**Hand-over after the visit: wearable hydraulic robotic hand kit**

The customer makes construction and science toys for department stores. He has nothing for children who have outgrown bricks. He wants a robotic hand that a child builds and then wears: three fingers and a thumb, all powered by the wearer, and an aiming light. At least one movement must be worked by water in plain sight.

**Volume and price:** 100,000 a year. A lower-middle toy price, so cost counts in every piece.

**Maker:** he has moulding presses, a toolroom, printing, bonding and packing lines. His suppliers cover metal pressings, die castings, rubber, springs, extrusions, sheet cutting, textiles, fasteners and electronics.

**What it must do**
- Hold 0.1 kg at a fingertip or at the thumb, and close round an empty 65 mm bottle.
- Work from a child's strength: 15 N of pull per finger, 15 N of push from the thumb, 22 N at most.
- Close the thumb within 1.5 s. Fingers straighten by themselves.
- Last 10,000 grips.

**Fit**
- Hands up to 85 mm broad. The hold for the palm must move at least 35 mm along the hand.
- Build for the right or the left hand from the same box. The thumb's direction can be changed by hand.
- No more than 210 mm wide, 400 mm long with fingers straight, and 400 g ready to wear.

**Building and use**
- The child builds it with a small screwdriver and household things, without glue. Ready-made units are welcome where a child can't do the work.
- Indoor play, filled with tap water, rough handling.
- The light runs at 3 V from two AAA cells, as in the rest of his range. Cells must be changeable without taking the hand apart.
- Toy safety rules apply in Europe and the USA. The battery door needs a tool, and its screws must stay with it.

---

**What a child's 15 N has to do**

A load of 0.1 kg is 1 N at the pad. With the finger straight, that pad is about 124 mm from the root and 74 mm from the middle joint, so the straight finger is the hard case. All three rings together pull 45 N along the hand, which the palm hold must resist. The thumb's 22 N sets the water pressure.

X runs across the hand, Y toward the fingertips and Z out of its back.

**Which movements get water**

| Choice | Options | Decision |
|---|---|---|
| Finger drive | Water cylinder per finger | Loses. Three more circuits mean six more barrels, pistons and seals, all to be filled free of air |
| | Cord | Loses. It only pulls, so the nine joints would need return springs of their own or a second cord |
| | Flat strap | Chosen. It pulls the finger shut and pushes it straight, with one spring per finger |
| Thumb drive | Water with a return spring | Loses. The spring takes its force from the child's 15 N |
| | Water both ways | Chosen. Drawing the ring out opens the thumb |
| Finger roots | Pegs in closed holes of the plate | Loses. The child would have to spread the plate |
| | Open notches in a separate crossbar | Chosen. Fingers drop in and two screws close them |
| Palm hold | Friction clamp | Loses. About 40 N per key on two faces a side, at a friction of 0.3, holds 48 N against 45 N |
| | Toothed clamp | Chosen |

**Three fingers from three rings**

Segments of 50, 48 and 36 mm bend 45, 80 and 60°. That is 185° in all, so a finger can reach round a 65 mm bottle; how well its pad lies on it is for samples to show.

Each lever hooks on a bar of the back plate and swings 23°. Its ring hangs about 55 mm below the bar. At the start of the pull the spring takes 75 N mm of the ring's moment and the strap pulls at about 40 mm, so the strap gets (15 × 55 − 75) / 40 = 19 N. At the straight middle joint it runs about 4 mm from the pivot: 19 × 4 / 74 = 1.0 N at the pad, before friction. With friction it falls short of the rating, so before release each ring must hang lower on its lever: every 5 mm adds 15 × 5 / 40 × 4 / 74 = 0.1 N. How far depends on the friction, still to be measured, and the child's pull gets longer and the strap's load higher.

The strap is 5 × 0.75 mm polypropylene. Beside its end window 2.2 mm of width remain: 19 / (2.2 × 0.75) = 11.5 MPa. It leaves the base over an 8 mm radius. In return the spring pushes the finger straight: with up to 9 × 28 / 54 = 4.7 N from full curl, and 75 / 40 = 1.9 N at the end. The strap should bear about 3.5 N before it bows, an estimate still to be tested, so a curled finger that sticks could bow it. Before release its free runs need closer guides, or the spring a softer pull at full curl.

The lever also has a slot that swings a padded block under each finger root, so the palm side closes on the object too.

Every finger segment is two half shells. In the root and tip segments, a post from one half crosses the joint and takes a screw from the other. Two copies of one shell make a middle segment.

**A thumb driven by 14 mm of water**

Both cylinders have a 12.4 mm bore (121 mm²), so force and stroke pass one to one, less the drag of two seals, which leaves a rated 8 N of the child's 15 N. At 22 N the pressure is 1.8 bar; the barrels are laid out for 2 bar, where a 1.7 mm wall sees 0.2 × 12.6 / (2 × 1.7) = 0.7 MPa.

At 15 mm/s the stroke takes 0.93 s. That is 1.8 ml/s through ports of about 1.2 mm at their narrowest. They cost roughly 0.05 bar, or 0.6 N.

The slave rod pushes a 15.5 mm horn on the thumb segment. Its lever arm grows from 9 mm open to 15 mm shut, so the rated 8 N gives 72 to 122 N mm. The segment swings 58°. A crossed link from housing to tip curls the tip from 30 to 78° as it does.

The housing sits on a peg of the plate's wing. A knob's flatted neck locks it in one of three seats, 22.5° apart, and a quarter turn frees it. Both wings have the peg and the slot.

**Fitting different hands**

The palm bar slides 40 mm along the side walls, on teeth of 2.5 mm pitch. Half a turn of the key lifts the toothed shoe 1.25 mm, enough to clear 1 mm teeth. The bar leaves 102 mm between its slide blocks. The master cylinder clips into any of three sockets in it.

**Materials and processes at 100,000 a year**

Moulds pay at this volume, so pieces are shaped to open in two plates where possible.

| Pieces | Material | Process and what it asks |
|---|---|---|
| Back plate, rack frames | ABS, transparent | Injection moulding; four slides in the plate's mould for rack seats and keyholes |
| Crossbar, finger and thumb shells, palm bar, slide and clamp blocks, side knobs | ABS | Injection moulding; drafted along the pull, the shells parted at the rim |
| Rockers | ABS | Injection moulding; one slide between the cheeks |
| Levers, rings, thumb link and knob, keys, rocker pins, turn locks | PA6 | Injection moulding; they slide, snap or turn on their neighbours |
| Barrels, pistons, caps, rod eye, thumb ring, collars, bracket and its pin | ABS, barrels transparent | Injection moulding; polished slides for the bores |
| Plugs | TPE | Injection moulding; soft enough to press in |
| Light cover, tray, door, button; lens | ABS; acrylic | Injection moulding; door holes tapped afterwards |
| Straps | PP | Cut flat from sheet |
| Grip, palm, side and wrist pads | Foam, self-adhesive | Die-cut |
| Springs | Spring steel | Coiled: 0.6 mm wire, 19 turns |
| Light board | FR4 | Printed circuit board, drilled for the switch and four wires |

**Bought parts, tube and wires**

Bought in are 2.2 × 6.5 tapping screws, captive M2 screws with inserts, 9 × 2 O-rings, battery contacts, switch, LED and cells.

About 345 mm of 4.5 × 3 mm PVC tube runs from the master cylinder past a hook on the palm bar, across under the plate and into the thumb housing. A collar clamps each end. Four short wires stay inside the light. An 82 ohm resistor on the board, not in the model yet, holds the LED to 8 to 12 mA.

**Building order and service**

The factory welds the palm bar, stakes the bracket pin and completes the light. The child then works in this order:
1. Hook the levers on their bars while swung far back, swing them forward and add the springs.
2. Close each finger round its strap, set it in the plate, snap the strap on its lever and screw on the crossbar.
3. Clip on the padded blocks and pin them to the levers.
4. Build the thumb round its cylinder and lock it on a wing.
5. Fit racks, palm bar, clamps and master cylinder, then the rings and the light.

The cylinders are filled under water before the last collar goes on. For new cells, a coin frees two turn locks and the light lifts off; its door then opens with a screwdriver.

**Check against the brief**

| Target | Verdict |
|---|---|
| 0.1 kg at a fingertip | Missed once friction is counted: 1.0 N before friction, so one finger alone has no reserve |
| 0.1 kg at the thumb | Missed at the rated 8 N in the first 2.5 mm of stroke. Fully open it needs an estimated 16 N at the rod, more than the 15 N that arrives there even from the child's 22 N peak; from 2.5 mm on, 8 N or less before friction |
| 65 mm bottle | To be tested; the fingers bend far enough to reach round it |
| 15 N pull and push, 22 N peak | Cylinders: laid out for 2 bar against 1.8 bar at 22 N. Levers: stress not shown, to be calculated before release. Both to be proved on samples |
| Thumb shut in 1.5 s | Met by calculation, 0.93 s |
| Fingers straighten | To be tested; the strap's push is limited by bowing, and whether its last 1.9 N lifts the finger's own weight, palm down, has to be worked out |
| 10,000 grips | To be tested, chiefly strap and seals |
| Hand 85 mm broad; 35 mm adjustment | Met: 102 mm and 40 mm |
| Right or left hand | Thumb and cylinder: met. The double ring: missed. Turned over, its snap flats line up with the lever's hook late in the pull, so a push forward can snap it off. It needs flats that stay out of line either way up, or a mirrored ring in the box; to be tried |
| Thumb direction set by hand | Met, three settings |
| 210 mm wide | Met: 180 mm over the keys, about 186 mm with the thumb open in its widest setting |
| 400 mm long | Met, about 340 mm |
| 400 g | About 340 g estimated; to be weighed |
| Screwdriver, no glue | Met; pads are self-adhesive |
| 3 V, cells changed without dismantling the hand | Met |
| Toy safety | Door needs a tool and keeps its screws; the rest to be tested |
| Water in plain sight | Met: clear barrels, and a window in the thumb housing |
| Tap water, rough handling | To be tested |
| Lower-middle price | Not costed; pieces, moulds and factory work must be priced before release |

The thumb's weak start is the price of the crossed link: near the open end the tip turns about three times as fast as the segment, just where the rod's lever arm is shortest. In play the child starts the thumb unloaded and meets the object later in the stroke. To hold the load from the start, the slave cylinder needs, before release, a stop that ends the opening at least 2.5 mm sooner, where 8 N is just enough before friction in the thumb's joints; how much more that friction asks for is still to be measured. The master's stroke must be shortened by as much, with a stop of its own. The thumb then opens less wide, and whether it still goes round a 65 mm bottle has to be tried. The model does not have these stops yet, and its rings still hang about 55 mm below the bar, not lower. Air left in the water will make the thumb soft, so the instructions must show the filling clearly.

design.py (build123d, millimetres) builds the pieces and their assembly, and ends with product, the parts list, where each made piece names the folder of its shop programs. Its other words: bodies: what moves as one, the first standing still; joins: how the copies of a body hold; joints: a tree, each at 0 in the pose drawn; stops: copies that meet at the end of a range; loops: pins that close a linkage; couples: gears, screws, belts and cables; springs: their two ends; cables: drawn only; order: each copy with the way it comes from, and how far; show: about six seconds of the product at work; stands: false if it is held, hung or bolted down; slings: cloth or cord fast to two bodies; bends: pressed aside as the other moves; yearly: how many are made in a year; spec: the ratings, loads, sizes and flows of such a product; drives: what moves each axis; tools: tool points with their payload. Part 1 of 3:

FILE: design.py
"""Wearable hydraulic robotic hand: three strap-driven fingers, a water-driven thumb and an aiming light.

Sizes of the hand are given with X across it, Y toward the fingertips and Z out of its back; WORN stands it upright.
An outline is a list of corners (x, y) or (x, y, radius).
"""
import math
from functools import cache

from build123d import *


# ---- Mouldings
WALL, DRAFT = 1.6, 1
PLAY = 0.3  # on the diameter of a running pin
TIGHT, FIRM, PLUG_TIGHT = 0.05, 0.08, 0.6  # on the diameter of a pin that only locates, of the switch's stem, and of a soft plug
SLIP, PIN_BARB, PIN_NOSE, PIN_LUG = 0.1, 0.4, 2, 2.3  # of a split pin that carries load
BARB = 0.3  # of each jaw that springs over a pin
DOWEL_D, DOWEL_L, DOWEL_BOSS, DOWEL_SLOT = 2.4, 3, 4.5, 0.2  # locate two half shells
SCREW_D, SCREW_L, SCREW_HEAD, PILOT_D, CLEAR_D = 2.2, 6.5, 4.2, 1.7, 2.4  # tapping screw 2.2 x 6.5
PIVOT_D, CUP_D, CUP_FLOOR = 4.5, 8.6, 1.5
PLUG_D, PLUG_T, PLUG_CROWN = 6, 1.6, 0.5
PIN_D = 3
SMALL_LATCH, LARGE_LATCH = (1.6, 1.7), (4, 4.4)  # half width and reach of a loop's window
PAD_T, PALM_PAD_HALF = 3, 9
FLANK, BACKLASH, NUT_SWEEP = 30, 0.2, 330  # of moulded threads; a nut has less than one turn, so that two core pins form it

# ---- Fingers: x along the segment from its pivot, y toward its back, z across
BASE_L, MIDDLE_L, TIP_L = 50, 48, 36
FINGER_HALF, KNUCKLE_HALF, NECK_HALF, NECK_R = 12, 13.5, 6, 6.5
FORK = NECK_HALF + PLAY
PEG_D, PEG_FROM, PEG_TO = 4, 12.6, 15.3
FLEX = (45, 80, 60)  # full curl of the root, middle and tip joints
CURL = 0.75
STRAP_W, STRAP_T, STRAP_Y, STRAP_BASE_Y, STRAP_BEND = 5, 0.75, -3, -5.6, 10.5  # its runs lie on the palm side of the pivots, lowest in the base
EYE_W, EYE_RIM, EYE_WINDOW, HEAD_RIM, HEAD_WINDOW = 12, 4.5, (5, 7), 3.3, (6.6, 2.8)  # a window's length and width
GUIDE_D, BASE_GUIDE, MIDDLE_GUIDE, TIP_GUIDE, SADDLE_X, SADDLE_R, ANCHOR_X = 2.8, 9, 10, 7.2, 14, 8, 26.8  # from the nearest pivot
ROOTS = [(-33.5, 196, -19, 5.5), (0, 206, -15, 0), (33.5, 196, -19, -5.5)]  # X, Y, Z and splay

# ---- Finger drive: bar, spring post and axles measured from the root pivot, the lever's slot and hooks from its bar
BAR_AT, BAR_D, BAR_T, BAR_MOUTH = (-70, 24), 4, 2.8, -105
LEVER_HALF, LEVER_OPEN, LEVER_SHUT, LEVER_FITTED = 3, 31, 54, 105  # the slot's slope: released, pulled, and as the lever goes on its bar
SLOT_FROM, SLOT_TO, LOOP_R = 44.5, 58, 3.7
RING_HOOK, RING_BAR_D, RING_BAR_T, RING_MOUTH, RING_FLATS = (43, -38), 3.6, 2.6, 5, 45
SPRING_HOOK, SPRING_POST = (31, 3), (-8, 13.5)
STRAP_HOOK, HOOK_TILT, HOOK_TOE, HOOK_BARB = (55, -7.3), 35, 2.5, 0.4
OUTER_ROCKER, MIDDLE_ROCKER = ((-3, -21.6), 33, 188), ((-7.5, -27.5), 29, 185)  # its axle, and the radius and angle of its pin
ROCKERS = [OUTER_ROCKER, MIDDLE_ROCKER, OUTER_ROCKER]
ROCKER_HALF, ROCKER_CHEEK, AXLE_D, CLIP_HALF, CLIP_SIDE, CLIP_MOUTH = 9, 2.2, 3, 3.3, 2.7, 122
LEVER_STOPS = (-51, -54.5, -51)  # on the plate
RING_BORE, RING_WALL, RING_HALF, RING_REACH = 20.6, 2.2, 2.4, 19
SPRING_D, SPRING_WIRE, SPRING_COILS, SPRING_FREE = 6, 0.6, 19, 23
CROSSBAR_Z, CROSSBAR_FLOOR, CROSSBAR_RIM, BAR_REAR, BAR_FRONT = -36, 1.8, 5.5, -9.8, -0.6
CHEEK_TOP, CHEEK_REAR, CHEEK_FRONT, CHEEK_T = -12, -15, 5, 2.5
CROSSBAR_SCREW, SCREW_WELL_D = (14.6, 187), 7.6

# ---- Back plate
PLATE_WALL, CROWN_R, CROWN_Z, CROWN_RISE, CROWN_EDGE, SHOULDER_R = 2, 150, -0.5, 1.5, 58, 8
PLATE_HALF, PLATE_DEPTH, WING_TOP = 62, -51, -10
PLATE_PLAN = [(0, -2, 200), (PLATE_HALF, 8.5, 3), (PLATE_HALF, 94, 36), (57.5, 120, 60), (57.5, 137, 8), (62, 146, 3), (46, 191, 2), (17, 214, 4), (0, 215.5, 60)]
BRIDGE_RISE, BRIDGE_HALF = 4, 34
WING_ANGLE, WING_CORNER, WING_L, WING_SEAT = 17, (69, 145), 60, 0.9
THUMB_PEG_AT, THUMB_PEG_Z, THUMB_PEG_D, THUMB_PEG_L = 36.5, -29, 4.4, 11
WRIST_PAD_T, SIDE_PAD, WRIST_PAD = 4, (33.5, 57, 11, 73), (32, 5, 28)

# ---- Palm bar and its clamps: x along the wall, y toward the back, z outward from the rack's seat
KEY_Y, KEY_Z, RACK_SEAT, PALM_TRAVEL = 75, -32, 62.8, 40
KEY_D, KEY_ROOT, KEY_PITCH, KEY_TURNS, KEY_NUT = 7, 4.8, 2.5, 0.5, -7  # a coarse moulded thread
RACK_L, RACK_W, RACK_T, RACK_PIN, TOOTH_PITCH, TOOTH_H = 66, 18, 5.5, 25, 2.5, 1
PRONG_AT, SLOT_W, SHOE_TOP, THRUST_R = 7.5, 7.4, 9.2, 12.5
BLOCK_FLOOR, BLOCK_STEP, BLOCK_LIP, BLOCK_BEVEL, SOCKET_MOUTH = 2.6, 1.2, -11.7, 2.6, 7.2
KNOB_D, KNOB_FOOT, KNOB_DISH, KNOB_TOP, KEY_TOP, KEY_HALF, KEY_LUG = 37, 7.6, 19, 22, 27, 2.3, 7.5
PALM_HALF, PALM_DROP, PALM_PIN_D, PALM_PIN_AT, PALM_PIN_L = 51, 9.5, 4.4, 6, 5
PALM_ROWS = [(0, -33, 12, 10.5), (13, -29.5, 11.3, 10.2), (26, -19.5, 10.7, 9.2), (39, -12.5, 13, 7.8), (52, -11.5, 13, 7.2)]  # x, rear, front, half height
PALM_SEAT, SOCKET_PITCH, SOCKET_D, SOCKET_L, TUBE_HOOK = 7.5, 11, 5.4, 7, (45.4, 18)
PALM_DOWELS = [(-30, -3), (30, -3)]

# ---- Thumb: x forward from the wing's peg, y toward the palm, z outward from the housing's parting
HOUSING_HALF, THUMB_TIP_HALF, THUMB_KNUCKLE, LOCK_SEAT = 9.6, 11, 12.4, 5.8
HOUSING_PLAN = [(28.5, -15, 4), (23, 14.5, 4), (13, 31, 4), (2, 29, 1), (1, 45.5, 7), (-21, 47.5, 7), (-35, 35, 6), (-32.5, -16, 5), (-25, -24, 5), (-2, -25, 8)]
HOUSING_SCREWS = [(10, 12), (-4.5, -19), (-28.8, 5.5)]
LOCK_R, LOCK_ANGLE, SET_WORN, SET_STEP, SET_ENTRY = 11, -38, 12, 22.5, 54  # the thumb has a setting to each side of the worn one; the slot's wide end lies further back
LOCK_STEM, LOCK_SHOULDER, LOCK_NECK, LOCK_FLATS, LOCK_HEAD_FLATS, LOCK_KNOB_D, LOCK_TURN = 7.2, 8.2, 5.2, 3.3, 2.8, 28, 90
THUMB_PIVOT, SLAVE_PIVOT = (-7, 37), (-14, -12)
SEGMENT_L, SEGMENT_HALF, SEGMENT_NOSE, SEGMENT_EDGE, THUMB_TIP_L = 32, 7, 10.5, 2.2, 45
THUMB_FORK = SEGMENT_HALF + PLAY
HORN_R, HORN_ANGLE, THUMB_OPEN = 15.5, 147, 90  # the horn's pin, and the direction of the open segment
LINK_L, LINK_EYE, LINK_T = 49.5, 7.8, 2.6
LINK_PIVOT, LINK_TIP, LINK_Z = (-28.4, 33.1), (10, -45), 2.5  # its pin in the housing, radius and angle of its pin in the tip, and its height over the rod eye

# ---- Cylinders: z along the barrel from its eye
BORE, BORE_DRAFT, MOUTH_D, MOUTH_L, BARREL_D, BARREL_FOOT, BARREL_L, STROKE, STROKE_WORN = 12.4, 0.25, 13.4, 1.5, 16, 4.5, 29, 14, 0
PORT_Z, PORT_D, NIPPLE_D, NIPPLE_L = 7.6, 1.2, 3.2, 16
PISTON_Z, PISTON_L, ROD_D, SPIGOT_D, ROD_GRIP, FLANGE_D = 9, 6, 8.4, 5.6, 13, 10
SEAL_BORE, SEAL_CORD = 9, 2  # O-ring 9 x 2, 50 Shore A, fitted with silicone grease and squeezed 11 to 14%
CAP_D, CAP_SKIRT, CAP_T, EYE_R, EYE_HALF, ROD_EYE_R, ROD_EYE_HALF = 19, 5, 1.4, 3.6, 3.5, 4, 2
TUBE_D, TUBE_FROM, COLLAR_FROM, COLLAR_L = 4.5, 11, 8.5, 7.5
BRACKET_RISE, BRACKET_HALF, MASTER_TILT = 10, 6, 12

# ---- Light: from the middle of its door
LIGHT_AT, LIGHT_TOP, LIGHT_RIM, LAMP_R, TAIL_R, EAR_X, EAR_TOP = (0, 177, 5.2), 16.5, 1.6, 8.3, 9.7, 41, 2
TURNLOCK_D, TURNLOCK_ANGLE, TURNLOCK_HEAD, COIN_SLOT = 4, 20, 5, 2
TURNLOCK_FOOT, TURNLOCK_SEAT, TURNLOCK_PITCH = (3, 0.7), -5.4, 2.2  # half sizes of the cross foot, its height and the pitch of its ramps
NOSE_FROM, NOSE_TO, TAIL_FROM, TAIL_TO, LENS_D = 26, 30, -23, -24, 10
DOOR_T, DOOR_SCREW_X, TRAY_TOP = 1.5, 29.3, 3
DOOR_SCREW_D, DOOR_SCREW_L, DOOR_NECK_D, DOOR_NECK_L, INSERT_D, INSERT_FROM, INSERT_TO = 2, 6, 1.5, 4, 3, 3.8, 6.8  # captive screws M2 in brass inserts
CELL_YS, CELL_Z, CELL_D, CELL_L = (-1, 10), 7, 10.3, 44.3  # AAA
BOX_HALF, BOX_ROOF, CONTACT_T, CONTACT_W, CONTACT_CATCH = 24.8, 12.5, 0.4, 9, 8.5
COVER_SCREWS = [(-12, 20), (12, 20), (-14, -13), (14, -13)]
BOARD_Y, BOARD_W, BOARD_T, BOARD_FOOT, BOARD_HEAD = -10.4, 11, 1.2, 4, 20.5
SWITCH_W, SWITCH_H, SWITCH_OUT, SWITCH_STEM, SWITCH_TRAVEL, SWITCH_PIN, SWITCH_ROW = 7, 7.2, 12, 3, 2.5, 2.54, 5
LED_Y, BUTTON_D, WIRE_D, LEAD_HOLE = 19.2, 11.5, 0.8, 0.9


# ---------------------------------------------------------------- Outlines and features
def polar(radius, angle, about=(0, 0)):
    return (about[0] + radius * math.cos(math.radians(angle)), about[1] + radius * math.sin(math.radians(angle)))


def heading(a, b):
    return math.degrees(math.atan2(b[1] - a[1], b[0] - a[0]))


def meet(a, ra, b, rb, side):
    """The point ra from a and rb from b, left (1) or right (-1) of the line from a to b."""
    d = math.dist(a, b)
    return polar(ra, heading(a, b) + side * math.degrees(math.acos((d * d + ra * ra - rb * rb) / (2 * d * ra))), a)


def rect(x0, x1, y0, y1, r=0):
    return [(x0, y0, r), (x1, y0, r), (x1, y1, r), (x0, y1, r)]


def both(half, about=0):
    """A whole outline from its half on one side of x = about."""
    return half + [(2 * about - p[0], *p[1:]) for p in reversed(half) if p[0] != about]


def corners(points):
    """Each corner with the directions that lead into it and out of it, and its radius."""
    spots = [Vector(*p[:2]) for p in points]
    for k, (spot, p) in enumerate(zip(spots, points)):
        yield spot, (spot - spots[k - 1]).normalized(), (spots[(k + 1) % len(spots)] - spot).normalized(), p[2] if len(p) > 2 else 0


def leftward(points, by):
    moved = []
    for spot, a, b, r in corners(points):
        shift = Vector(-a.Y - b.Y, a.X + b.X) * (by / (1 + a.dot(b)))
        moved.append((spot.X + shift.X, spot.Y + shift.Y, r and max(r - by * math.copysign(1, a.cross(b).Z), 0.1)))
    return moved


def inset(points, by):
    area = sum(p[0] * q[1] - q[0] * p[1] for p, q in zip(points, points[1:] + points[:1]))
    return leftward(points, by if area > 0 else -by)


def ribbon(line, width):
    """The outline of a band along a line."""
    run = [polar(1, heading(line[1], line[0]), line[0]), *line, polar(1, heading(line[-2], line[-1]), line[-1])]
    return leftward(run, width / 2)[1:-1] + leftward(run, -width / 2)[-2:0:-1]


def sides(points, z):
    """The lines and arcs of an outline at height z."""
    turns, up = [], Vector(0, 0, z)
    for spot, a, b, r in corners(points):
        half = math.radians(a.get_angle(b)) / 2
        reach = r * math.tan(half)
        turns.append((spot - a * reach + up, r and spot + (b - a).normalized() * (r / math.cos(half) - r) + up, spot + b * reach + up))
    edges = []
    for (start, middle, end), following in zip(turns, turns[1:] + turns[:1]):
        edges += [Edge.make_three_point_arc(start, middle, end)] if isinstance(middle, Vector) else []
        edges.append(Edge.make_line(end, following[0]))
    return edges


def lofted(levels):
    """A solid through outlines at several heights [(z, outline), ...], with straight flanks."""
    rings = [sides(points, z) for z, points in levels]
    faces = [Face(Wire(rings[0])), Face(Wire(rings[-1]))]
    for low, high in zip(rings, rings[1:]):
        for a, b in zip(low, high):
            flat = a.geom_type == GeomType.LINE and (a % 0).cross(b % 0).length < 1e-9
            faces += [Face(Wire.make_polygon([a @ 0, a @ 1, b @ 1, b @ 0]))] if flat else Shell.make_loft([Wire([a]), Wire([b])], True).faces()
    return Solid(Shell(faces))


def lean(height, draft=DRAFT):
    return abs(height) * math.tan(math.radians(draft))


def pad(points, z0, z1, draft=DRAFT):
    """An outline drawn from z0 to z1, narrowing by its draft."""
    return lofted([(z0, points), (z1, inset(points, lean(z1 - z0, draft)))])


def pocket(points, z0, z1, radius, draft=DRAFT):
    """A pad whose edges are rounded at z1."""
    solid = pad(points, z0, z1, draft)
    return solid.fillet(radius, solid.edges().filter_by_position(Axis.Z, z1 - 0.01, z1 + 0.01))


def slab(points, half, draft=DRAFT):
    """An outline drawn both ways from the parting at z = 0."""
    face = inset(points, lean(half, draft))
    return lofted([(-half, face), (0, points), (half, face)] if draft else [(-half, points), (half, points)])


def post(at, d, z0, z1, draft=0):
    """A round post or hole from z0 to z1."""
    plane, high = Plane((*at[:2], z0), x_dir=(1, 0, 0), z_dir=(0, 0, z1 - z0)), abs(z1 - z0)
    return Solid.make_cone(d / 2, d / 2 - lean(high, draft), high, plane) if draft else Solid.make_cylinder(d / 2, high, plane)


def rod(d, a, b):
    way = Vector(b) - Vector(a)
    return Solid.make_cylinder(d / 2, way.length, Plane(a, z_dir=way))


def block(x0, x1, y0, y1, z0, z1):
    return Solid.make_box(abs(x1 - x0), abs(y1 - y0), abs(z1 - z0), Plane((min(x0, x1), min(y0, y1), min(z0, z1))))


def turned(profile):
    """A profile of (radius, z) corners revolved about z."""
    return Solid.revolve(Plane.XZ * Face(Wire(sides(profile, 0))), 360, Axis.Z)


def room(levels, wall=WALL):
    """The hollow of a half shell that is open at its first level."""
    (z0, rim), *flanks, (z1, face) = levels
    return lofted([(z0, inset(rim, wall)), *((z - 0.3 * wall, inset(p, wall)) for z, p in flanks), (z1 - wall, inset(face, 0.55 * wall))])


def cut(*solids):
    add(solids, mode=Mode.SUBTRACT)


def pilot(at, mouth, floor):
    return post(at, PILOT_D + 0.08, mouth, floor, 0.5)


def pivot_post(at, roof, fork):
    """A post from one half shell across the fork to the other, bored for the screw."""
    add(post(at, PIVOT_D, roof + 0.3, -fork, 0.5))
    cut(pilot(at, -fork, -fork + SCREW_L + 2))


def screw_cup(at, roof, fork, face):
    """The well of a screw and of the plug that hides it; its floor meets the post."""
    add(post(at, CUP_D, roof + 0.3, fork, DRAFT))
    cut(*screw_well(at, fork, face))


def screw_well(at, fork, face):
    return [post(at, PLUG_D, face + 2, face - PLUG_T), post(at, SCREW_HEAD + 0.7, face, fork + CUP_FLOOR, DRAFT), post(at, CLEAR_D, face, fork)]


def pressed_pin(at, d, root, end):
    """A pin for a hole of d, pointing down, with a lead-in."""
    r = (d + TIGHT) / 2
    return Pos(*at) * turned([(0, root), (r, root), (r, end + 0.4), (r - 0.4, end), (0, end)])


def stub(at, root, end):
    """A pin that a link turns on, pointing down, with a lead-in."""
    return pressed_pin(at, PIN_D - TIGHT, root, end)


def barbs(d, seat, half, ramp=0):
    """The nose of a split pin that points down, with a barb toward each end of x; a ramp lets it be pulled out again."""
    r, tip = d / 2, seat - PIN_NOSE
    return [turned([(0, seat), (r, seat), (r, tip + 0.6), (r - 0.3, tip), (0, tip)]),
            turned([(0, seat), (r + PIN_BARB - ramp, seat), (r + PIN_BARB, seat - ramp - 0.05), (r + PIN_BARB, seat - ramp - 0.3), (r - 0.35, tip + 0.1), (0, tip + 0.1)]) & block(-d, d, -half, half, tip, seat)]


def slit(seat, length, width=1):
    return REARWARD * slab(rect(-width / 2, width / 2, seat - PIN_NOSE - 1, seat - PIN_NOSE + length, width / 2 - 0.05), 4, 0)


def dowel(at, roof, pin, toward=None):
    """A boss down to the parting, with a pin or the socket for one; a socket that points toward another is oblong."""
    r = DOWEL_D / 2
    add(post(at, DOWEL_BOSS - 1 if pin else DOWEL_BOSS + 2 * DOWEL_SLOT * bool(toward), roof + 0.3, 0, 0.5))
    if pin:
        add(pressed_pin(at, DOWEL_D, 0, -DOWEL_L))
    else:
        cut(hinge(at, heading(at, toward)) * pad(rect(-r - DOWEL_SLOT, r + DOWEL_SLOT, -r, r, r - 0.1), 0, DOWEL_L, 0) if toward else post(at, DOWEL_D, 0, DOWEL_L))
        cut(post(at, DOWEL_D - 0.2, DOWEL_L, roof - 0.3, DRAFT))


def helical(section, pitch, z, start, end):
    """A section of (radius, height) corners swept along a right-hand helix from one angle to another; it passes +x at z."""
    path = Wire([Edge.make_helix(pitch, pitch * (end - start) / 360, section[0][0])])
    return Pos(0, 0, z + pitch * start / 360) * Rot(0, 0, start) * Solid.sweep(Plane.XZ * Face(Wire(sides(section, 0))), path, is_frenet=True)


def ridge(d, root, pitch, foot, crest):
    """The section of a thread between the radii of its foot and its crest."""
    wide, narrow = ((pitch - BACKLASH) / 4 + way * lean(r - (d + root) / 4, FLANK) for r, way in ((foot, 1), (crest, -1)))
    return [(foot, -wide), (crest, -narrow), (crest, narrow), (foot, wide)]


def threaded(d, root, pitch, nut, z0, z1):
    """A moulded screw from z0 to z1, with flats where its mould parts; its nut's ridge lies about z = nut."""
    section = ridge(d, root, pitch, root / 2 - 0.15, d / 2)
    halves = [helical(section, pitch, nut + pitch / 2, 180 * k + 8, 180 * k + 172) for k in range(math.ceil(2 * (z0 - nut) / pitch) - 1, math.floor(2 * (z1 - nut) / pitch) - 1)]
    return post((0, 0), root, z0, z1).fuse(*halves) & block(0.1 - root / 2, root / 2 - 0.1, -d, d, z0, z1)


def nut_bore(d, root, pitch, nut, z0, z1):
    """The hole of a moulded nut from z0 to z1."""
    r = (d + PLAY) / 2
    hole = turned([(0, z0), (r + lean(nut - z0, 0.6), z0), (r, nut - pitch), (r, nut + pitch), (r + lean(z1 - nut, 0.6), z1), (0, z1)])
    return hole - helical(ridge(d, root, pitch, r + 0.1, (root + PLAY) / 2), pitch, nut, -NUT_SWEEP / 2, NUT_SWEEP / 2)


def latch(place, loop, size=SMALL_LATCH):
    """Where two halves meet: a U-shaped loop on one that springs over a barb on the other."""
    half, reach = size
    with Locations(place):
        if loop:
            add([pad(rect(-0.8, 1.2, -half - 1.5, half + 1.5), 0, 2.8, 0.6), pad(rect(0.05, 1.2, -half - 1.5, half + 1.5), 0, -reach - 1.3, 0.6)])
            cut(latch_window(size))
        else:
            add(Rot(90, 0, 0) * slab([(-0.8, reach - 1.5), (0.05, reach - 1.5), (0.45, reach - 0.5), (0.45, reach - 0.05), (-0.8, reach - 0.05)], half - 0.2, 0))


def under_barb(size=SMALL_LATCH):
    """The core's step under a barb, which meets the cavity at 4 degrees."""
    half, high = size[0] - 0.2, size[1] - 0.5
    return pad(inset(rect(-0.4, 3, -half, half), -lean(high, 4)), 0, high, 4)


def latch_window(size=SMALL_LATCH):
    return pad(rect(-0.05, 2, -size[0] - 0.1, size[0] + 0.1), 4, -size[1], 0.6)


# ---------------------------------------------------------------- Where things stand
def hinge(at, angle):
    return Pos(*at) * Rot(0, 0, angle)


def on_edge(points, k, share):
    """A place along one side of an outline, with x pointing out of it."""
    a, b = points[k], points[k + 1]
    return hinge([u + (v - u) * share for u, v in zip(a[:2], b[:2])], heading(a, b) - 90)


def spot(place, *point):
    return (place * Pos(*point)).position


WORN = Pos(0, 0, -1) * Rot(90, 0, 0)
SIDE_VIEW = Plane.YZ.location
FLIP = Rot(0, 180, 0)
CROWN = Pos(0, 0, CROWN_Z) * Rot(CROWN_RISE, 0, 0)
PLANS = [Pos(x, y, z) * Rot(0, 0, splay) for x, y, z, splay in ROOTS]
UNITS = [plan * SIDE_VIEW for plan in PLANS]


def lever_slope(curl):
    return -(LEVER_OPEN + (LEVER_SHUT - LEVER_OPEN) * curl)


def finger_places(curl):
    """Base, middle, tip and lever of one finger at a share of its full curl."""
    base = hinge((0, 0), -FLEX[0] * curl)
    middle = base * hinge((BASE_L, 0), -FLEX[1] * curl)
    return base, middle, middle * hinge((MIDDLE_L, 0), -FLEX[2] * curl), hinge(BAR_AT, lever_slope(curl))


def rocker_place(rocker, curl=CURL):
    """A rocker on its axle, with its pin in the lever's slot."""
    axle, reach, angle = rocker
    centres, off = math.dist(BAR_AT, axle), math.radians(lever_slope(curl) - heading(BAR_AT, axle))
    pin = polar(centres * math.cos(off) - math.sqrt(reach**2 - (centres * math.sin(off)) ** 2), lever_slope(curl), BAR_AT)
    return hinge(axle, heading(axle, pin) - angle)


def pin_seat(rocker, from_left=False):
    return hinge(polar(*rocker[1:]), lever_slope(CURL) - rocker_place(rocker).orientation.Z) * Rot(0, 180 * from_left, 0) * Pos(0, 0, ROCKER_HALF)


BASE, MIDDLE, TIP, LEVER = finger_places(CURL)
ROCKER_PLACES = [unit * rocker_place(rocker) for unit, rocker in zip(UNITS, ROCKERS)]
ROCKER_PINS = [place * pin_seat(rocker, root[0] < 0) for place, rocker, root in zip(ROCKER_PLACES, ROCKERS, ROOTS)]
HOOK = hinge(STRAP_HOOK, HOOK_TILT)  # x along the strap's eye, from the rear of the hook's stem
STRAP = LEVER * HOOK
RING = Pos(spot(LEVER, *RING_HOOK)) * Plane(origin=(0, 0, 0), x_dir=(0, 0, 1), z_dir=(0, 1, 0)).location * Rot(0, 0, 180)
SPRING_ENDS = [Vector(SPRING_POST[0] + SPRING_WIRE / 2, SPRING_POST[1]), spot(LEVER, *SPRING_HOOK)]
SPRING_L = (SPRING_ENDS[1] - SPRING_ENDS[0]).length
SPRING = Plane(SPRING_ENDS[0], x_dir=(0, 0, 1), z_dir=SPRING_ENDS[1] - SPRING_ENDS[0]).location

WING_PLAN = hinge(WING_CORNER, WING_ANGLE)  # x outward, y forward along the right wing
WING = Plane((-spot(WING_PLAN, WING_SEAT, THUMB_PEG_AT).X, spot(WING_PLAN, WING_SEAT, THUMB_PEG_AT).Y, THUMB_PEG_Z),
                            x_dir=polar(1, 90 - WING_ANGLE), z_dir=polar(1, 180 - WING_ANGLE)).location  # the left wing's seat at its peg
WING_INSIDE = WING_SEAT + PLATE_WALL - lean(WING_TOP - THUMB_PEG_Z)
HOUSING = WING * Pos(0, 0, HOUSING_HALF) * Rot(0, 0, SET_WORN)
LOCK_AT = polar(LOCK_R, LOCK_ANGLE)
HORN = polar(HORN_R, HORN_ANGLE)
SLAVE_L = math.dist(SLAVE_PIVOT, polar(HORN_R, THUMB_OPEN + HORN_ANGLE, THUMB_PIVOT))


def thumb_angles(stroke):
    """Directions of the slave barrel, the segment, the tip and the link in the housing."""
    horn = meet(SLAVE_PIVOT, SLAVE_L + stroke, THUMB_PIVOT, HORN_R, 1)
    segment = (heading(THUMB_PIVOT, horn) - HORN_ANGLE) % 360
    knuckle = polar(SEGMENT_L, segment, THUMB_PIVOT)
    eye = meet(LINK_PIVOT, LINK_L, knuckle, LINK_TIP[0], -1)
    return heading(SLAVE_PIVOT, horn), segment, heading(knuckle, eye) - LINK_TIP[1], heading(LINK_PIVOT, eye)


THUMB_ANGLES = thumb_angles(STROKE_WORN)
SLAVE = HOUSING * hinge(SLAVE_PIVOT, THUMB_ANGLES[0] - 90) * Rot(-90, 0, 0)
SEGMENT = HOUSING * hinge(THUMB_PIVOT, THUMB_ANGLES[1])
THUMB_TIP = SEGMENT * hinge((SEGMENT_L, 0), THUMB_ANGLES[2] - THUMB_ANGLES[1])
LINK = HOUSING * hinge((*LINK_PIVOT, LINK_Z + LINK_T / 2), THUMB_ANGLES[3])
SLAVE_ROD = SLAVE * Pos(0, 0, STROKE_WORN)

CLAMPS = [Pos(0, KEY_Y, KEY_Z) * Rot(0, 0, turn) * Pos(RACK_SEAT, 0, 0) * SIDE_VIEW for turn in (180, 0)]
RACKS = [Pos(0, -PALM_TRAVEL / 2, 0) * clamp for clamp in CLAMPS]
WALL_INSIDE = PLATE_HALF + lean(WING_TOP - KEY_Z) - PLATE_WALL - RACK_SEAT
PALM = Pos(0, KEY_Y, KEY_Z - PALM_DROP)
BRACKET = PALM * Pos(SOCKET_PITCH, 0, -PALM_SEAT) * FLIP
MASTER = BRACKET * Pos(0, 0, BRACKET_RISE) * Rot(0, 90 - MASTER_TILT, 0) * Rot(0, 0, 90)
MASTER_ROD = MASTER * Pos(0, 0, STROKE - STROKE_WORN)
NIPPLE = Pos(0, 0, PORT_Z) * Rot(0, -90, 0)  # z along a barrel's nipple

LIGHT = Pos(*LIGHT_AT)
TURNLOCKS = [LIGHT * Pos(side * EAR_X, 0, EAR_TOP) * Rot(0, 0, TURNLOCK_ANGLE - 90) for side in (-1, 1)]
FORWARD, REARWARD = Rot(-90, 0, 0), Rot(90, 0, 0)
LAMP = LIGHT * Pos(0, 0, LIGHT_TOP)
BOARD = LAMP * Pos(0, BOARD_Y, 0) * REARWARD
SWITCH = BOARD * Pos(0, 0, BOARD_T)


# ---------------------------------------------------------------- Fingers
BASE_RIM = [(-9.5, -10.5, 9), (BASE_L + 9, -10.5, 9), (BASE_L + 9, 10.5, 4), (-9.5, 10.5, 9)]
BASE_LEVELS = [(0, BASE_RIM), (5, inset(BASE_RIM, 0.2)), (FINGER_HALF, [(-6.5, -6.5, 6), (BASE_L + 7.5, -6.5, 6), (BASE_L + 7.5, 6.5, 6.2), (-6.5, 6.5, 6)])]
BASE_DOWELS = [(1, 3), (32, 4)]
KNUCKLE = rect(BASE_L - 7.5, BASE_L + 7, -7, 7, 5.5)
ROOF = FINGER_HALF - WALL


@cache
def base_skin():
    with BuildPart() as skin:
        add(lofted(BASE_LEVELS))
        add(pad(KNUCKLE, 9, KNUCKLE_HALF, 4))
        cut(pad(inset(KNUCKLE, 1.8), KNUCKLE_HALF + 0.1, KNUCKLE_HALF - 0.7, 20))
        add(post((0, 0), 11, 9, PEG_FROM, 5))
        add(Pos(0, 0, PEG_FROM) * turned([(0, 0), (PEG_D / 2, 0), (PEG_D / 2, PEG_TO - PEG_FROM, 0.5), (0, PEG_TO - PEG_FROM)]))
    return skin.part


def guide_at(x, run, side=-1):
    """The middle of a post that the strap runs on (-1), or that keeps it from bowing when it pushes (1)."""
    return x, run + side * (STRAP_T + GUIDE_D) / 2 + PLAY * (side > 0)


def guide(at, roof):
    add(post(at, GUIDE_D, roof + 0.3, 0, 0.6))


def guide_rib(at, levels):
    """Leads the strap's pull from a guide into the wall."""
    return pad(rect(at[0] - 0.65, at[0] + 0.65, -11, at[1]), ROOF + 0.3, 0.2, 0.6) & room(levels, 0.8)


def saddle():
    """The curved wall over which the strap leaves the base."""
    centre = SADDLE_X, STRAP_BASE_Y - STRAP_T / 2 - SADDLE_R
    return (post(centre, 2 * SADDLE_R, ROOF + 0.3, 0, 0.6) - post(centre, 2 * SADDLE_R - 3, 0, ROOF + 0.3, 0.6)) & block(0, SADDLE_X + 2, -11, 0, 0, FINGER_HALF) & room(BASE_LEVELS, 0.8)


def fork_inside(at, screwed, face):
    """The pivot in a finger's fork: the post and a thrust ring, or the screw's cup."""
    if screwed:
        screw_cup(at, ROOF, FORK, face)
    else:
        add(post(at, CUP_D + 0.6, ROOF + 0.3, FORK, DRAFT))
        cut(post(at, CUP_D - 1.6, FORK, ROOF, DRAFT))
        pivot_post(at, ROOF, FORK)


def base_shell(screwed):
    with BuildPart() as shell:
        add(base_skin())
        cut(room(BASE_LEVELS))
        cut(pad([(BASE_L - 4.38, -13), (BASE_L + 13, -13), (BASE_L + 13, 13), (BASE_L + 5.5, 13), (BASE_L + 5.5, 0), (BASE_L - 6.5, 0)], 0, FORK))
        cut(pad(rect(-12, SADDLE_X - SADDLE_R + 2, -13, -2), 0, STRAP_W / 2 + 0.5))  # the strap's way out
        add(pad(rect(BASE_L - NECK_R - 1.55, BASE_L - NECK_R + 0.08, 1.5, 11), ROOF + 0.3, 0, 0.6) & room(BASE_LEVELS, 0.8))  # stops the middle segment when straight
        knuckle = guide_at(BASE_L - BASE_GUIDE, STRAP_BASE_Y)
        for at in (knuckle, *(guide_at(x, STRAP_BASE_Y, 1) for x in (SADDLE_X + 3, knuckle[0] - 4))):
            add(post(at, GUIDE_D, ROOF + 0.3, 0, 0.6) & room(BASE_LEVELS, 0.8))
        add([saddle(), guide_rib(knuckle, BASE_LEVELS)])
        for at in BASE_DOWELS:
            dowel(at, ROOF, not screwed)
        fork_inside((BASE_L, 0), screwed, KNUCKLE_HALF - 0.7)
        if screwed:
            mirror(about=Plane.XY, mode=Mode.REPLACE)
    return shell.part


def make_base_post_shell():
    return base_shell(False)


def make_base_screw_shell():
    return base_shell(True)


NECK = both([(-NECK_R, -NECK_R, NECK_R - 0.1), (-NECK_R, NECK_R, 3.1)], MIDDLE_L / 2)
RIDGE = both([(14.5, -10.4, 5), (9, -5, 1), (5, 5.5, 1), (16, 10.9, 14)], MIDDLE_L / 2)
BELLY_LEVELS = [(z, both(half, MIDDLE_L / 2)) for z, half in (
    (0, [(14.8, -11, 4), (11, -5, 1), (10.6, 5, 1), (15.5, 10.3, 6)]),
    (NECK_HALF + 0.3, [(15, -10.6, 4), (11.3, -4.9, 1), (10.9, 4.8, 1), (15.7, 9.5, 6)]),
    (FINGER_HALF, [(17, -7.5, 3), (14, -3.5, 2), (14, 3, 2), (16.8, 5.8, 3)]))]
BELLY_ROOM = [(z, both(half, MIDDLE_L / 2)) for z, half in (
    (0, [(15.7, -9.3, 3), (12.3, -4.5, 1), (11, 4.5, 1), (16.3, 8.8, 5)]),
    (NECK_HALF - 0.3, [(15.9, -8.9, 3), (12.8, -4.3, 1), (12.5, 4.2, 1), (16.5, 7.9, 4)]),
    (ROOF, [(17.5, -6.6, 2), (14.9, -3, 1.5), (14.9, 2.5, 1.5), (17.3, 5.1, 2)]))]


@cache
def middle_skin():
    with BuildPart() as skin:
        add([pad(NECK, 0, NECK_HALF, 0.6), pad(RIDGE, 0, NECK_HALF, 2), lofted(BELLY_LEVELS)])
    return skin.part


def make_middle_shell():
    """Two of these, one turned end for end, make a middle segment."""
    with BuildPart() as shell:
        add(middle_skin())
        cut(pad(inset(NECK, WALL), 0, NECK_HALF - WALL), lofted(BELLY_ROOM))
        for end, way in ((0, 1), (MIDDLE_L, -1)):
            cut(pad(rect(end - way * 8, end + way * (MIDDLE_GUIDE - 1.5), -8, 0), 0, STRAP_W / 2 + 0.5))  # the strap's way through
            cut(block(end - way * 1, end + way * 7.5, 4, 9, 0, 1.6))  # slot in the neck's back
            cut(post((end, 0), PIVOT_D + PLAY, 0, NECK_HALF))
            guide(guide_at(end + way * MIDDLE_GUIDE, STRAP_Y), NECK_HALF - WALL)
            dowel((MIDDLE_L / 2 - way * 3.6, 0.2), ROOF, way > 0)
        guide(guide_at(MIDDLE_L / 2, STRAP_Y), ROOF)
    return shell.part


TIP_RIM = [(-9.3, -9.5, 9), (9, -9.5, 20), (TIP_L, -4, 2.5), (TIP_L, 4.5, 3), (21, 10, 25), (-9.3, 9.5, 9)]
TIP_LEVELS = [(0, TIP_RIM), (4, inset(TIP_RIM, 0.1)),
              (8.5, [(-8.6, -8.9, 8.4), (9, -8.9, 18), (TIP_L - 2.5, -4.1, 2.5), (TIP_L - 2.5, 3.2, 2.5), (20, 8.5, 20), (-8.6, 8.3, 8)]),
              (FINGER_HALF, [(-6.5, -6.3, 6), (8, -6.3, 10), (26, -3.2, 2), (26, 1.5, 2), (15, 5.5, 10), (-6.5, 6, 5.8)])]
TIP_DOWEL, TIP_LATCH = (16.5, 0), Pos(TIP_L, 0.2)
ANCHOR, ANCHOR_HALF = rect(ANCHOR_X - HEAD_WINDOW[0] + 0.2, ANCHOR_X, -9, STRAP_Y + 1.3), HEAD_WINDOW[1] / 2 - 0.1
TIP_PAD = on_edge(TIP_RIM, 1, 0.62) * Rot(0, 0, 90) * REARWARD


@cache
def tip_skin():
    with BuildPart() as skin:
        add(lofted(TIP_LEVELS))
        add(post((0, 0), 14, 9, KNUCKLE_HALF, 4))
        cut(post((0, 0), 10.6, KNUCKLE_HALF + 0.1, KNUCKLE_HALF - 0.7, 20))
    return skin.part


def anchor_window(reach=12):
    """Leaves room behind the tooth that anchors the strap; the grip pad covers it"""
    return REARWARD * pad(rect(ANCHOR[0][0] - 0.1, ANCHOR_X + 0.1, ANCHOR_HALF, 5), -ANCHOR[2][1] - 0.1, reach, -0.5)


def tip_shell(screwed):
    with BuildPart() as shell:
        add(tip_skin())
        cut(room(TIP_LEVELS))
        cut(pad([(-13, -13), (0.08, -13), (5.22, -4), (5.2, 13), (-13, 13)], 0, FORK))
        add(pad(rect(NECK_R - 0.08, NECK_R + 1.55, 1.5, 5), ROOF + 0.3, 0, 0.6))  # stops the tip when straight
        guide(guide_at(TIP_GUIDE, STRAP_Y), ROOF)
        add(guide_rib(guide_at(TIP_GUIDE, STRAP_Y), TIP_LEVELS))
        if not screwed:
            add([pad(ANCHOR, ROOF + 0.3, 0, 0.5) & room(TIP_LEVELS, 0.8), pad(inset(ANCHOR, 0.1), 0, -ANCHOR_HALF, 0) & slab(inset(TIP_RIM, WALL + 0.15), ANCHOR_HALF, 0)])
            cut(anchor_window())
        dowel(TIP_DOWEL, ROOF, not screwed)
        fork_inside((0, 0), screwed, KNUCKLE_HALF - 0.7)
        latch(TIP_LATCH, not screwed)
        if screwed:
            mirror(about=Plane.XY, mode=Mode.REPLACE)
    return shell.part


def make_tip_post_shell():
    return tip_shell(False)


def make_tip_screw_shell():
    return tip_shell(True)


def make_plug():
    with BuildPart() as plug:
        add(turned([(0, -PLUG_T), (PLUG_D / 2 - 0.1, -PLUG_T), ((PLUG_D + PLUG_TIGHT) / 2, 0.35 - PLUG_T), ((PLUG_D + PLUG_TIGHT) / 2, PLUG_CROWN, 0.4), (0, PLUG_CROWN)]))
    return plug.part


GRIP_PAD = both([(4.5, -6.5, 2), (7.5, -2.5, 2), (7.5, 2.5, 2), (4.5, 6.5, 2)])
PALM_PAD = rect(-PALM_PAD_HALF, PALM_PAD_HALF, -PALM_PAD_HALF, PALM_PAD_HALF, 2.5)


def make_grip_pad():
    with BuildPart() as foam:
        add(pad(GRIP_PAD, 0, PAD_T, 0))
    return foam.part


def make_palm_pad():
    with BuildPart() as foam:
        add(pad(PALM_PAD, 0, PAD_T, 0))
    return foam.part


def strap_way():
    """The corners of the strap's middle line as worn, from the eye's end to the head's."""
    def seen(place, x, y):
        return tuple(spot(STRAP.inverse() * place, x, y))[:2]

    knuckle, tip, over = math.radians(FLEX[1] * CURL), FLEX[2] * CURL, SADDLE_R + STRAP_T / 2
    eye, centre = (EYE_WINDOW[0] + STRAP_BEND / 2, 0), seen(BASE, SADDLE_X, STRAP_BASE_Y - over)
    turn = heading(eye, centre) + math.degrees(math.asin(over / math.dist(eye, centre))) - heading(seen(BASE, 0, 0), seen(BASE, 1, 0))
    return [(-EYE_RIM, 0), (*eye, STRAP_BEND), (*seen(BASE, SADDLE_X - lean(over, turn / 2), STRAP_BASE_Y), over),
            (*seen(MIDDLE, (STRAP_Y * math.cos(knuckle) - STRAP_BASE_Y) / math.sin(knuckle), STRAP_Y), STRAP_BEND),
            (*seen(TIP, lean(STRAP_Y, tip / 2), STRAP_Y), STRAP_BEND), seen(TIP, ANCHOR_X + HEAD_RIM, STRAP_Y)]


EYE_PLAN = rect(-EYE_RIM, EYE_WINDOW[0] + EYE_RIM, -EYE_W / 2, EYE_W / 2, 1.5)


def window(start, size):
    return rect(start, start + size[0], -size[1] / 2, size[1] / 2, 0.3)


def make_strap():
    """One strip of sheet with a window at each end, flat when free and drawn as it lies in the curled finger."""
    band = ribbon(strap_way(), STRAP_T)
    with BuildPart() as strap:
        add([slab(band, STRAP_W / 2, 0), slab(band, EYE_W, 0) & REARWARD * slab(EYE_PLAN, 3, 0)])
        cut(REARWARD * slab(window(0, EYE_WINDOW), STRAP_T, 0), STRAP.inverse() * TIP * Pos(0, STRAP_Y) * REARWARD * slab(window(ANCHOR_X - HEAD_WINDOW[0], HEAD_WINDOW), STRAP_T, 0))
    return strap.part


def c_hook(at, bore, wall, gap, mouth):
    """An open eye whose jaws stand gap apart."""
    add(post(at, bore + 2 * wall, -LEVER_HALF, LEVER_HALF))
    cut(post(at, bore, -LEVER_HALF, LEVER_HALF))
    cut(hinge(at, mouth + 90) * slab(both([(-gap / 2, 0), (-gap / 2, -bore / 2 - 0.3), (-gap / 2 - 1.3, -bore / 2 - 3.5)]), LEVER_HALF, 0))


def strap_hook():
    """The stem fills the eye's window; the eye slips over the toe, which holds its pull, and snaps over the barb, which holds its push."""
    front, seat = EYE_WINDOW[0] - 0.2, -STRAP_T / 2 - 0.15
    return HOOK * slab([(0, 5), (0, seat), (-HOOK_TOE, seat), (-HOOK_TOE, seat - 1.8, 0.6), (front - 0.6, seat - 2.4, 0.6), (front + HOOK_BARB, seat - 0.4), (front + HOOK_BARB, seat), (front, seat), (front, 2.5)], LEVER_HALF, 0)


LEVER_FRAME = [(3, 3), (40, -3), (46, -3), (42.5, -11, 3), (46.5, -35), (39, -35.5), (35, -10.5, 2), (3, -4)]
LEVER_LOOP = rect(SLOT_FROM - LOOP_R, SLOT_TO + LOOP_R, -LOOP_R, LOOP_R, LOOP_R - 0.1)


def make_lever():
    with BuildPart() as lever:
        add(slab(LEVER_FRAME, LEVER_HALF, 0))
        add([slab(LEVER_LOOP, LEVER_HALF, 0), strap_hook()])
        for side in (1, -1):
            cut(pad([(7, 0.7, 0.5), (40, -4.8, 0.5), (44.3, -31.5, 0.5), (40.2, -31.8, 0.5), (36.5, -9, 2), (7, -3.2, 0.5)], side * LEVER_HALF, side * 1.1))
        cut(slab(rect(SLOT_FROM - 1.7, SLOT_TO + 1.7, -(PIN_D + PLAY) / 2, (PIN_D + PLAY) / 2, 1.6), LEVER_HALF, 0))
        x, y = SPRING_HOOK
        add(slab(ribbon([(x + 1.6, -2.8), (x + 1.7, y + 1.8, 1.2), (x - 1.6, y + 1.3)], 1.8), 1.2, 0))
        add(slab([(x + 1.2, -2.8), (x + 6.5, -2.8), (x + 2.4, y + 1), (x + 1.2, y + 1)], 1.2, 0))  # gusset of the spring's hook
        c_hook((0, 0), BAR_D + PLAY, 2.6, BAR_T - 2 * BARB, BAR_MOUTH)
        c_hook(RING_HOOK, RING_BAR_D + 2 * PLAY, 2.3, RING_BAR_T - 2 * BARB, RING_MOUTH)
    return lever.part


OUTER_FACE, MIDDLE_FACE = (9, -2.6, -22.4), (8, -3, -22.2)  # x, top and bottom
ROCKER_FACES = [OUTER_FACE, MIDDLE_FACE, OUTER_FACE]
OUTER_ARM = [(-29, -23.3, 13), (-37.6, -2.9, 2), (-30.8, 0.9, 2), (-24.5, -12, 5), (-5.6, -8, 2)]
MIDDLE_ARM = [(-21, -25.8, 9), (-34, -1.1, 2), (-27.4, 2.7, 2), (-15.8, -14, 4), (-9, -14, 4)]
OUTER_RIB, MIDDLE_RIB = [(-7.6, -10.2), (0.2, -23.6)], [(-7.2, -14), (0.2, -23.8)]


def rocker_pad(face):
    return Pos(face[0], (face[1] + face[2]) / 2) * Rot(0, 0, 90) * REARWARD


ROCKER_PADS = [place * rocker_pad(face) for place, face in zip(ROCKER_PLACES, ROCKER_FACES)]


def rocker_channel(face):
    """The room between the cheeks, which opens toward the lever."""
    reach = 55
    half = ROCKER_HALF - ROCKER_CHEEK + lean(reach + face[0], 0.5)
    return Rot(0, -90, 0) * pocket(rect(-half, half, -40, 20, 2), reach, 2 - face[0], 1, 0.5)

def rocker_body(rocker, face, arm, rib):
    """The palm block under a finger: the lever's slot swings its pad toward what is held. Each cheek ends in a square clip for the crossbar's axle."""
    front, top, bottom = face
    gap = AXLE_D / 2 - BARB
    with BuildPart() as body:
        add(slab([(front, top, 0.6), (front, bottom, 1.4), *arm, (-1.2, -3), (2.4, top)], ROCKER_HALF, 0.6))
        add(Rot(0, 0, CLIP_MOUTH) * slab(rect(-CLIP_HALF - 0.3, CLIP_HALF - 0.4, -CLIP_SIDE, CLIP_SIDE, 0.6), ROCKER_HALF, 0.6))
        add(hinge(rib[1], 45) * slab(rect(-1.6, 1.6, -1.6, 1.6, 1.2), ROCKER_HALF, 0.6))  # heel at the rib's end
        for side in (1, -1):
            add(hinge(rib[0], heading(*rib)) * pad(rect(0, math.dist(*rib) + 0.8, -0.9, 0.9, 0.8), side * (ROCKER_HALF - 0.3), side * (ROCKER_HALF + 0.8), 10))
        cut(rocker_channel(face), post((0, 0), AXLE_D + 0.2, -ROCKER_HALF, ROCKER_HALF))
        cut(Rot(0, 0, CLIP_MOUTH - 90) * slab(both([(gap, 0), (gap, 1.7), (gap + 0.8, CLIP_HALF)]), ROCKER_HALF, 0))
        cut(pin_seat(rocker) * post((0, 0), PIN_D + SLIP, -2 * ROCKER_HALF, 0), pin_seat(rocker) * block(-0.7, 0.7, 0, PIN_LUG + SLIP, -2 * ROCKER_HALF, 0))
    return body.part


def make_rocker():
    return rocker_body(OUTER_ROCKER, OUTER_FACE, OUTER_ARM, OUTER_RIB)


def make_middle_rocker():
    """Its deeper V passes round the crossbar's centre block."""
    return rocker_body(MIDDLE_ROCKER, MIDDLE_FACE, MIDDLE_ARM, MIDDLE_RIB)


def t_pin(length):
    return turned([(0, 1.6), (2.7, 1.6, 0.6), (2.7, 0), (PIN_D / 2, 0), (PIN_D / 2, -length), (0, -length)])


def make_rocker_pin():
    """Its split end springs out behind the far cheek, and a lug keeps the slit in line with the load"""
    seat = -2 * ROCKER_HALF - 0.15
    with BuildPart() as pin:
        add([t_pin(-seat), *barbs(PIN_D, seat, 0.8), block(-0.6, 0.6, 1, PIN_LUG, -2, 0.5)])
        cut(slit(seat, 6.5))
    return pin.part


def clevis():
    """The fork and bar by which a ring hangs in its lever; the flats snap through the hook's jaws, and line up with them only outside the working swing."""
    for side in (1, -1):
        inner, outer = side * (LEVER_HALF + PLAY / 2), side * (LEVER_HALF + 2.5)
        add([slab(rect(inner, outer, 0, RING_REACH - RING_BORE / 2 + 0.2), RING_HALF, 0), rod(7.4, (inner, 0, 0), (outer, 0, 0))])
    add(rod(RING_BAR_D, (-LEVER_HALF - 1, 0, 0), (LEVER_HALF + 1, 0, 0)) & Rot(-RING_FLATS, 0, 0) * block(-9, 9, -9, 9, -RING_BAR_T / 2, RING_BAR_T / 2))


def hoop(at, bore, half=RING_HALF):
    return Pos(*at) * turned(rect(bore / 2, bore / 2 + RING_WALL, -half, half, 0.7))


def make_ring():
    with BuildPart() as ring:
        add(hoop((0, RING_REACH), RING_BORE, RING_HALF + 0.1))
        clevis()
    return ring.part


def make_double_ring():
    """Two open rings back to back, for the ring finger and the little finger."""
    with BuildPart() as ring:
        add(hoop((3.5, RING_REACH + 0.3), RING_BORE, RING_HALF + 0.1))
        cut(pad([(5.6, 0), (20, 0), (20, 27), (5.6, RING_REACH)], -3, 3, 0))
        add(hoop((-18.4, RING_REACH + 2), RING_BORE - 1, RING_HALF + 0.2))
        cut(pad([(-20, 0), (-35, 0), (-35, 31), (-20, RING_REACH + 2)], -3, 3, 0))
        add(slab(rect(-23, 5.2, RING_REACH - 11.9, RING_REACH - 9.9, 0.8), RING_HALF - 0.1, 0))
        clevis()
    return ring.part


def make_spring():
    with BuildPart() as spring:
        add(post((0, 0), SPRING_D, 0, SPRING_L))
        cut(post((0, 0), SPRING_D - 2 * SPRING_WIRE, 0, SPRING_L))
    return spring.part


def peg_notch(plan):
    """The open seat of a finger's root pegs in the crossbar."""
    r = (PEG_D + PLAY) / 2
    return plan * SIDE_VIEW * slab([(-r - 0.2, 9), (-r, -r, r - 0.05), (r, -r, r - 0.05), (r + 0.2, 9)], PEG_TO + 0.5, 0)


CENTRE_BLOCK = both([(7, 188.5), (7.3, 181.2), (11.5, 181.2), (12, 178.5, 0.6), (19, 178.5, 0.6), (20.6, 199), (20.6, 213, 0.8), (7.8, 213, 0.6), (7, 206.5)])
CHEEK_IN, CLIP_IN, CLIP_OUT = PEG_FROM + 0.1, ROCKER_HALF - ROCKER_CHEEK - 0.25, ROCKER_HALF + 0.25
CHEEK_OUT = CHEEK_IN + CHEEK_T
END_BLOCK = [(-CHEEK_OUT, CHEEK_REAR), (-7.2, CHEEK_REAR, 0.5), (-7, BAR_REAR), (6.6, BAR_REAR), (6.6, -17.2, 0.5), (10.2, -17.2), (10.2, -22, 1), (13.8, -22, 1), (13.8, -19.2), (15.4, -19.2, 0.6), (16.2, -5.5, 0.6),
             (CHEEK_OUT, -4.5), (CHEEK_OUT, CHEEK_FRONT), (CHEEK_IN, CHEEK_FRONT), (CHEEK_IN, BAR_FRONT), (-CHEEK_IN, BAR_FRONT), (-CHEEK_IN, CHEEK_FRONT), (-CHEEK_OUT, CHEEK_FRONT)]  # across and along the right finger
END_RIMS = [[(-13.5, -14.1), (-8.1, -14.1), (-7.9, -9), (-3.5, -9)], [(3.5, -9), (7.5, -9), (7.5, -16.3), (14.4, -16.3), (14.4, -14)]]


def clip_windows():
    """One over each axle: the mould reaches the axle through it, and the clip's rear jaw swings in it."""
    return [plan * pad(rect(side * CLIP_IN, side * CLIP_OUT, x - 4.9, x, 1.3)[:2] + rect(side * CLIP_IN, side * CLIP_OUT, x, x + (2.2 if rocker is MIDDLE_ROCKER else 4), 0.6)[2:], y, CROSSBAR_Z + 0.1 - root[2], -3.2)
            for plan, root, rocker in zip(PLANS, ROOTS, ROCKERS) for x, y in rocker[:1] for side in (1, -1)]


def make_crossbar():
    """The cradle under the finger roots: their pegs lie in its cheeks, the straps run over its floor, and the rockers clip on six axles under it."""
    under, rim = CROSSBAR_Z - CROSSBAR_FLOOR, CROSSBAR_Z + CROSSBAR_RIM
    right = Pos(0, 0, -ROOTS[2][2]) * PLANS[2]
    x, y = CROSSBAR_SCREW
    with BuildPart() as crossbar:
        add([pad(CENTRE_BLOCK, under, CROSSBAR_Z, 0), *and_left(right * pad(END_BLOCK, under, CROSSBAR_Z, 0))])
        add(and_left(*(right * pad(rect(side * CHEEK_IN, side * CHEEK_OUT, CHEEK_REAR, CHEEK_FRONT), CROSSBAR_Z, CHEEK_TOP, 0.6) for side in (1, -1))))
        add(and_left(pad(rect(CHEEK_IN, 20.4, y, 212.3), CROSSBAR_Z, CHEEK_TOP, 0.6) - pad([(CHEEK_OUT, y - 1), (22, y - 1), (22, 201.4), (18.5, 201.4), (18.5, 210.2, 0.8), (CHEEK_OUT, 210.2, 0.8)], CROSSBAR_Z, CHEEK_TOP, -0.6),
                     post(CROSSBAR_SCREW, PIVOT_D + 0.4, CROSSBAR_Z, CHEEK_TOP, 0.5), pad(rect(x, x + 4, y - 1, y + 1), CROSSBAR_Z, CHEEK_TOP, 0.6)))
        add(and_left(pad(ribbon([(8.1, 189), (8.3, 182.2), (12.3, 182.2), (12.8, 179.5), (18, 179.5), (18.3, 183.2)], WALL), CROSSBAR_Z, rim),
                     *(right * pad(ribbon(line, 1.5), CROSSBAR_Z, rim) for line in END_RIMS), *(right * pad(rect(side * 7.7, side * 13.5, -9.6, -8.4), CROSSBAR_Z, rim) for side in (1, -1))))
        for plan, root, rocker in zip(PLANS, ROOTS, ROCKERS):
            (along, height), level = rocker[0], under - root[2]
            box = rect(-CLIP_IN, CLIP_IN, along - 6.7, along + 2.3, 0.5)
            add(plan * (pad(box, level, height - 2.3, 0.6) - pad(inset(box, WALL + 0.1), level, height - 2.3, -DRAFT)))
            add([plan * pad(rect(side * CLIP_OUT, side * (CLIP_OUT + 1.9), along - 2.3, along + 2.3), level, height - 2.3, 0.6) for side in (1, -1)])
        cut(*clip_windows(), *(peg_notch(plan) for plan in PLANS), *and_left(pilot(CROSSBAR_SCREW, CHEEK_TOP, CHEEK_TOP - 9)))
        add([unit * post(rocker[0], AXLE_D, side * (CLIP_IN - 0.8), side * (CLIP_OUT + 0.8)) for unit, rocker in zip(UNITS, ROCKERS) for side in (1, -1)])
    return crossbar.part


# ---------------------------------------------------------------- Back plate
@cache
def crown(drop):
    """All that lies under the plate's arched back, drop below its skin."""
    edge = 90 - math.degrees(math.asin(CROWN_EDGE / CROWN_R))
    centre = polar(CROWN_R - SHOULDER_R, edge, (0, -CROWN_R))
    with BuildPart() as under:
        with BuildSketch(Plane.XZ.offset(10)):
            with BuildLine():
                start, end = polar(SHOULDER_R - drop, edge, centre), polar(SHOULDER_R - drop, 20, centre)
                ThreePointArc((-start[0], start[1]), (0, -drop), start)
                for side in (1, -1):
                    RadiusArc((side * start[0], start[1]), (side * end[0], end[1]), side * (SHOULDER_R - drop))
                foot = polar(60, -70, end)
                Polyline(end, foot, (-foot[0], foot[1]), (-end[0], end[1]))
            make_face()
        extrude(amount=-240)
    return CROWN * under.part


def plate_levels(plan, back):
    """The side walls lean outward by their draft and the nose slopes back. The walls' ends at the wrist lean 3 degrees more"""
    top = [(x, y - back * (y > 200) + lean(18, 3) * (y < 20), r) for x, y, r in inset(plan, lean(18))]
    foot = [(x, y - lean(WING_TOP - PLATE_DEPTH, 3) * (y < 20), r) for x, y, r in inset(plan, -lean(WING_TOP - PLATE_DEPTH))]
    return [(PLATE_DEPTH, foot), (WING_TOP, plan), (8, top)]


def and_left(*solids):
    return [*solids, *(solid.mirror(Plane.YZ) for solid in solids)]


def channel(plan, wall):
    """One of the three ridges on the knuckle bridge, which rise toward the levers' bars."""
    x, z = BAR_AT
    ridge = pad(rect(wall - 6.2, 6.2 - wall, x - 36, x - 6.5 + wall), z - 11, z + 4, 2)
    return plan * (ridge & Pos(0, x - 6, z + 3 - wall) * Rot(5, 0, 0) * block(-9, 9, -40, 9, -20, 0))


EAR_BOSS = rect(EAR_X - 3.6, EAR_X + 3.6, LIGHT_AT[1] - 4.4, LIGHT_AT[1] + 4.4, 3.5)


@cache
def plate_skin():
    with BuildPart() as skin:
        add(lofted(plate_levels(both(PLATE_PLAN), 4.5)))
        add(crown(0), mode=Mode.INTERSECT)
        cut(pad(HAND_BAND, -9, 6, -10) - crown(0.4))  # sunk band round the hand's window
        add(pad(rect(-BRIDGE_HALF, BRIDGE_HALF, 92, 136), -8, 12, 3) & crown(-BRIDGE_RISE))
        add([channel(plan, 0) for plan in PLANS])
        wing = rect(-8, 0, 0, WING_L, 0.8)
        add(and_left(WING_PLAN * lofted([(PLATE_DEPTH, inset(wing, -lean(WING_TOP - PLATE_DEPTH))), (WING_TOP, wing)])))
        for rear, front, top in ((-12, 19, -15), *((y, y + 1.7, -11) for y in (-23.3, -15.8, 7.5, 14.5))):  # the thumb's seat and four ribs
            add(and_left(WING_PLAN * pad(rect(-1.5, WING_SEAT + lean(8, 0.6), THUMB_PEG_AT + rear, THUMB_PEG_AT + front), PLATE_DEPTH, top, 0.6)))
        add(and_left(pad(EAR_BOSS, -3, LIGHT_AT[2] + EAR_TOP - WALL)))
    return skin.part


ACROSS_WING = Vector(-math.sin(math.radians(WING_ANGLE)), 0, math.cos(math.radians(WING_ANGLE)))  # the hand's -X, as the wing sees it
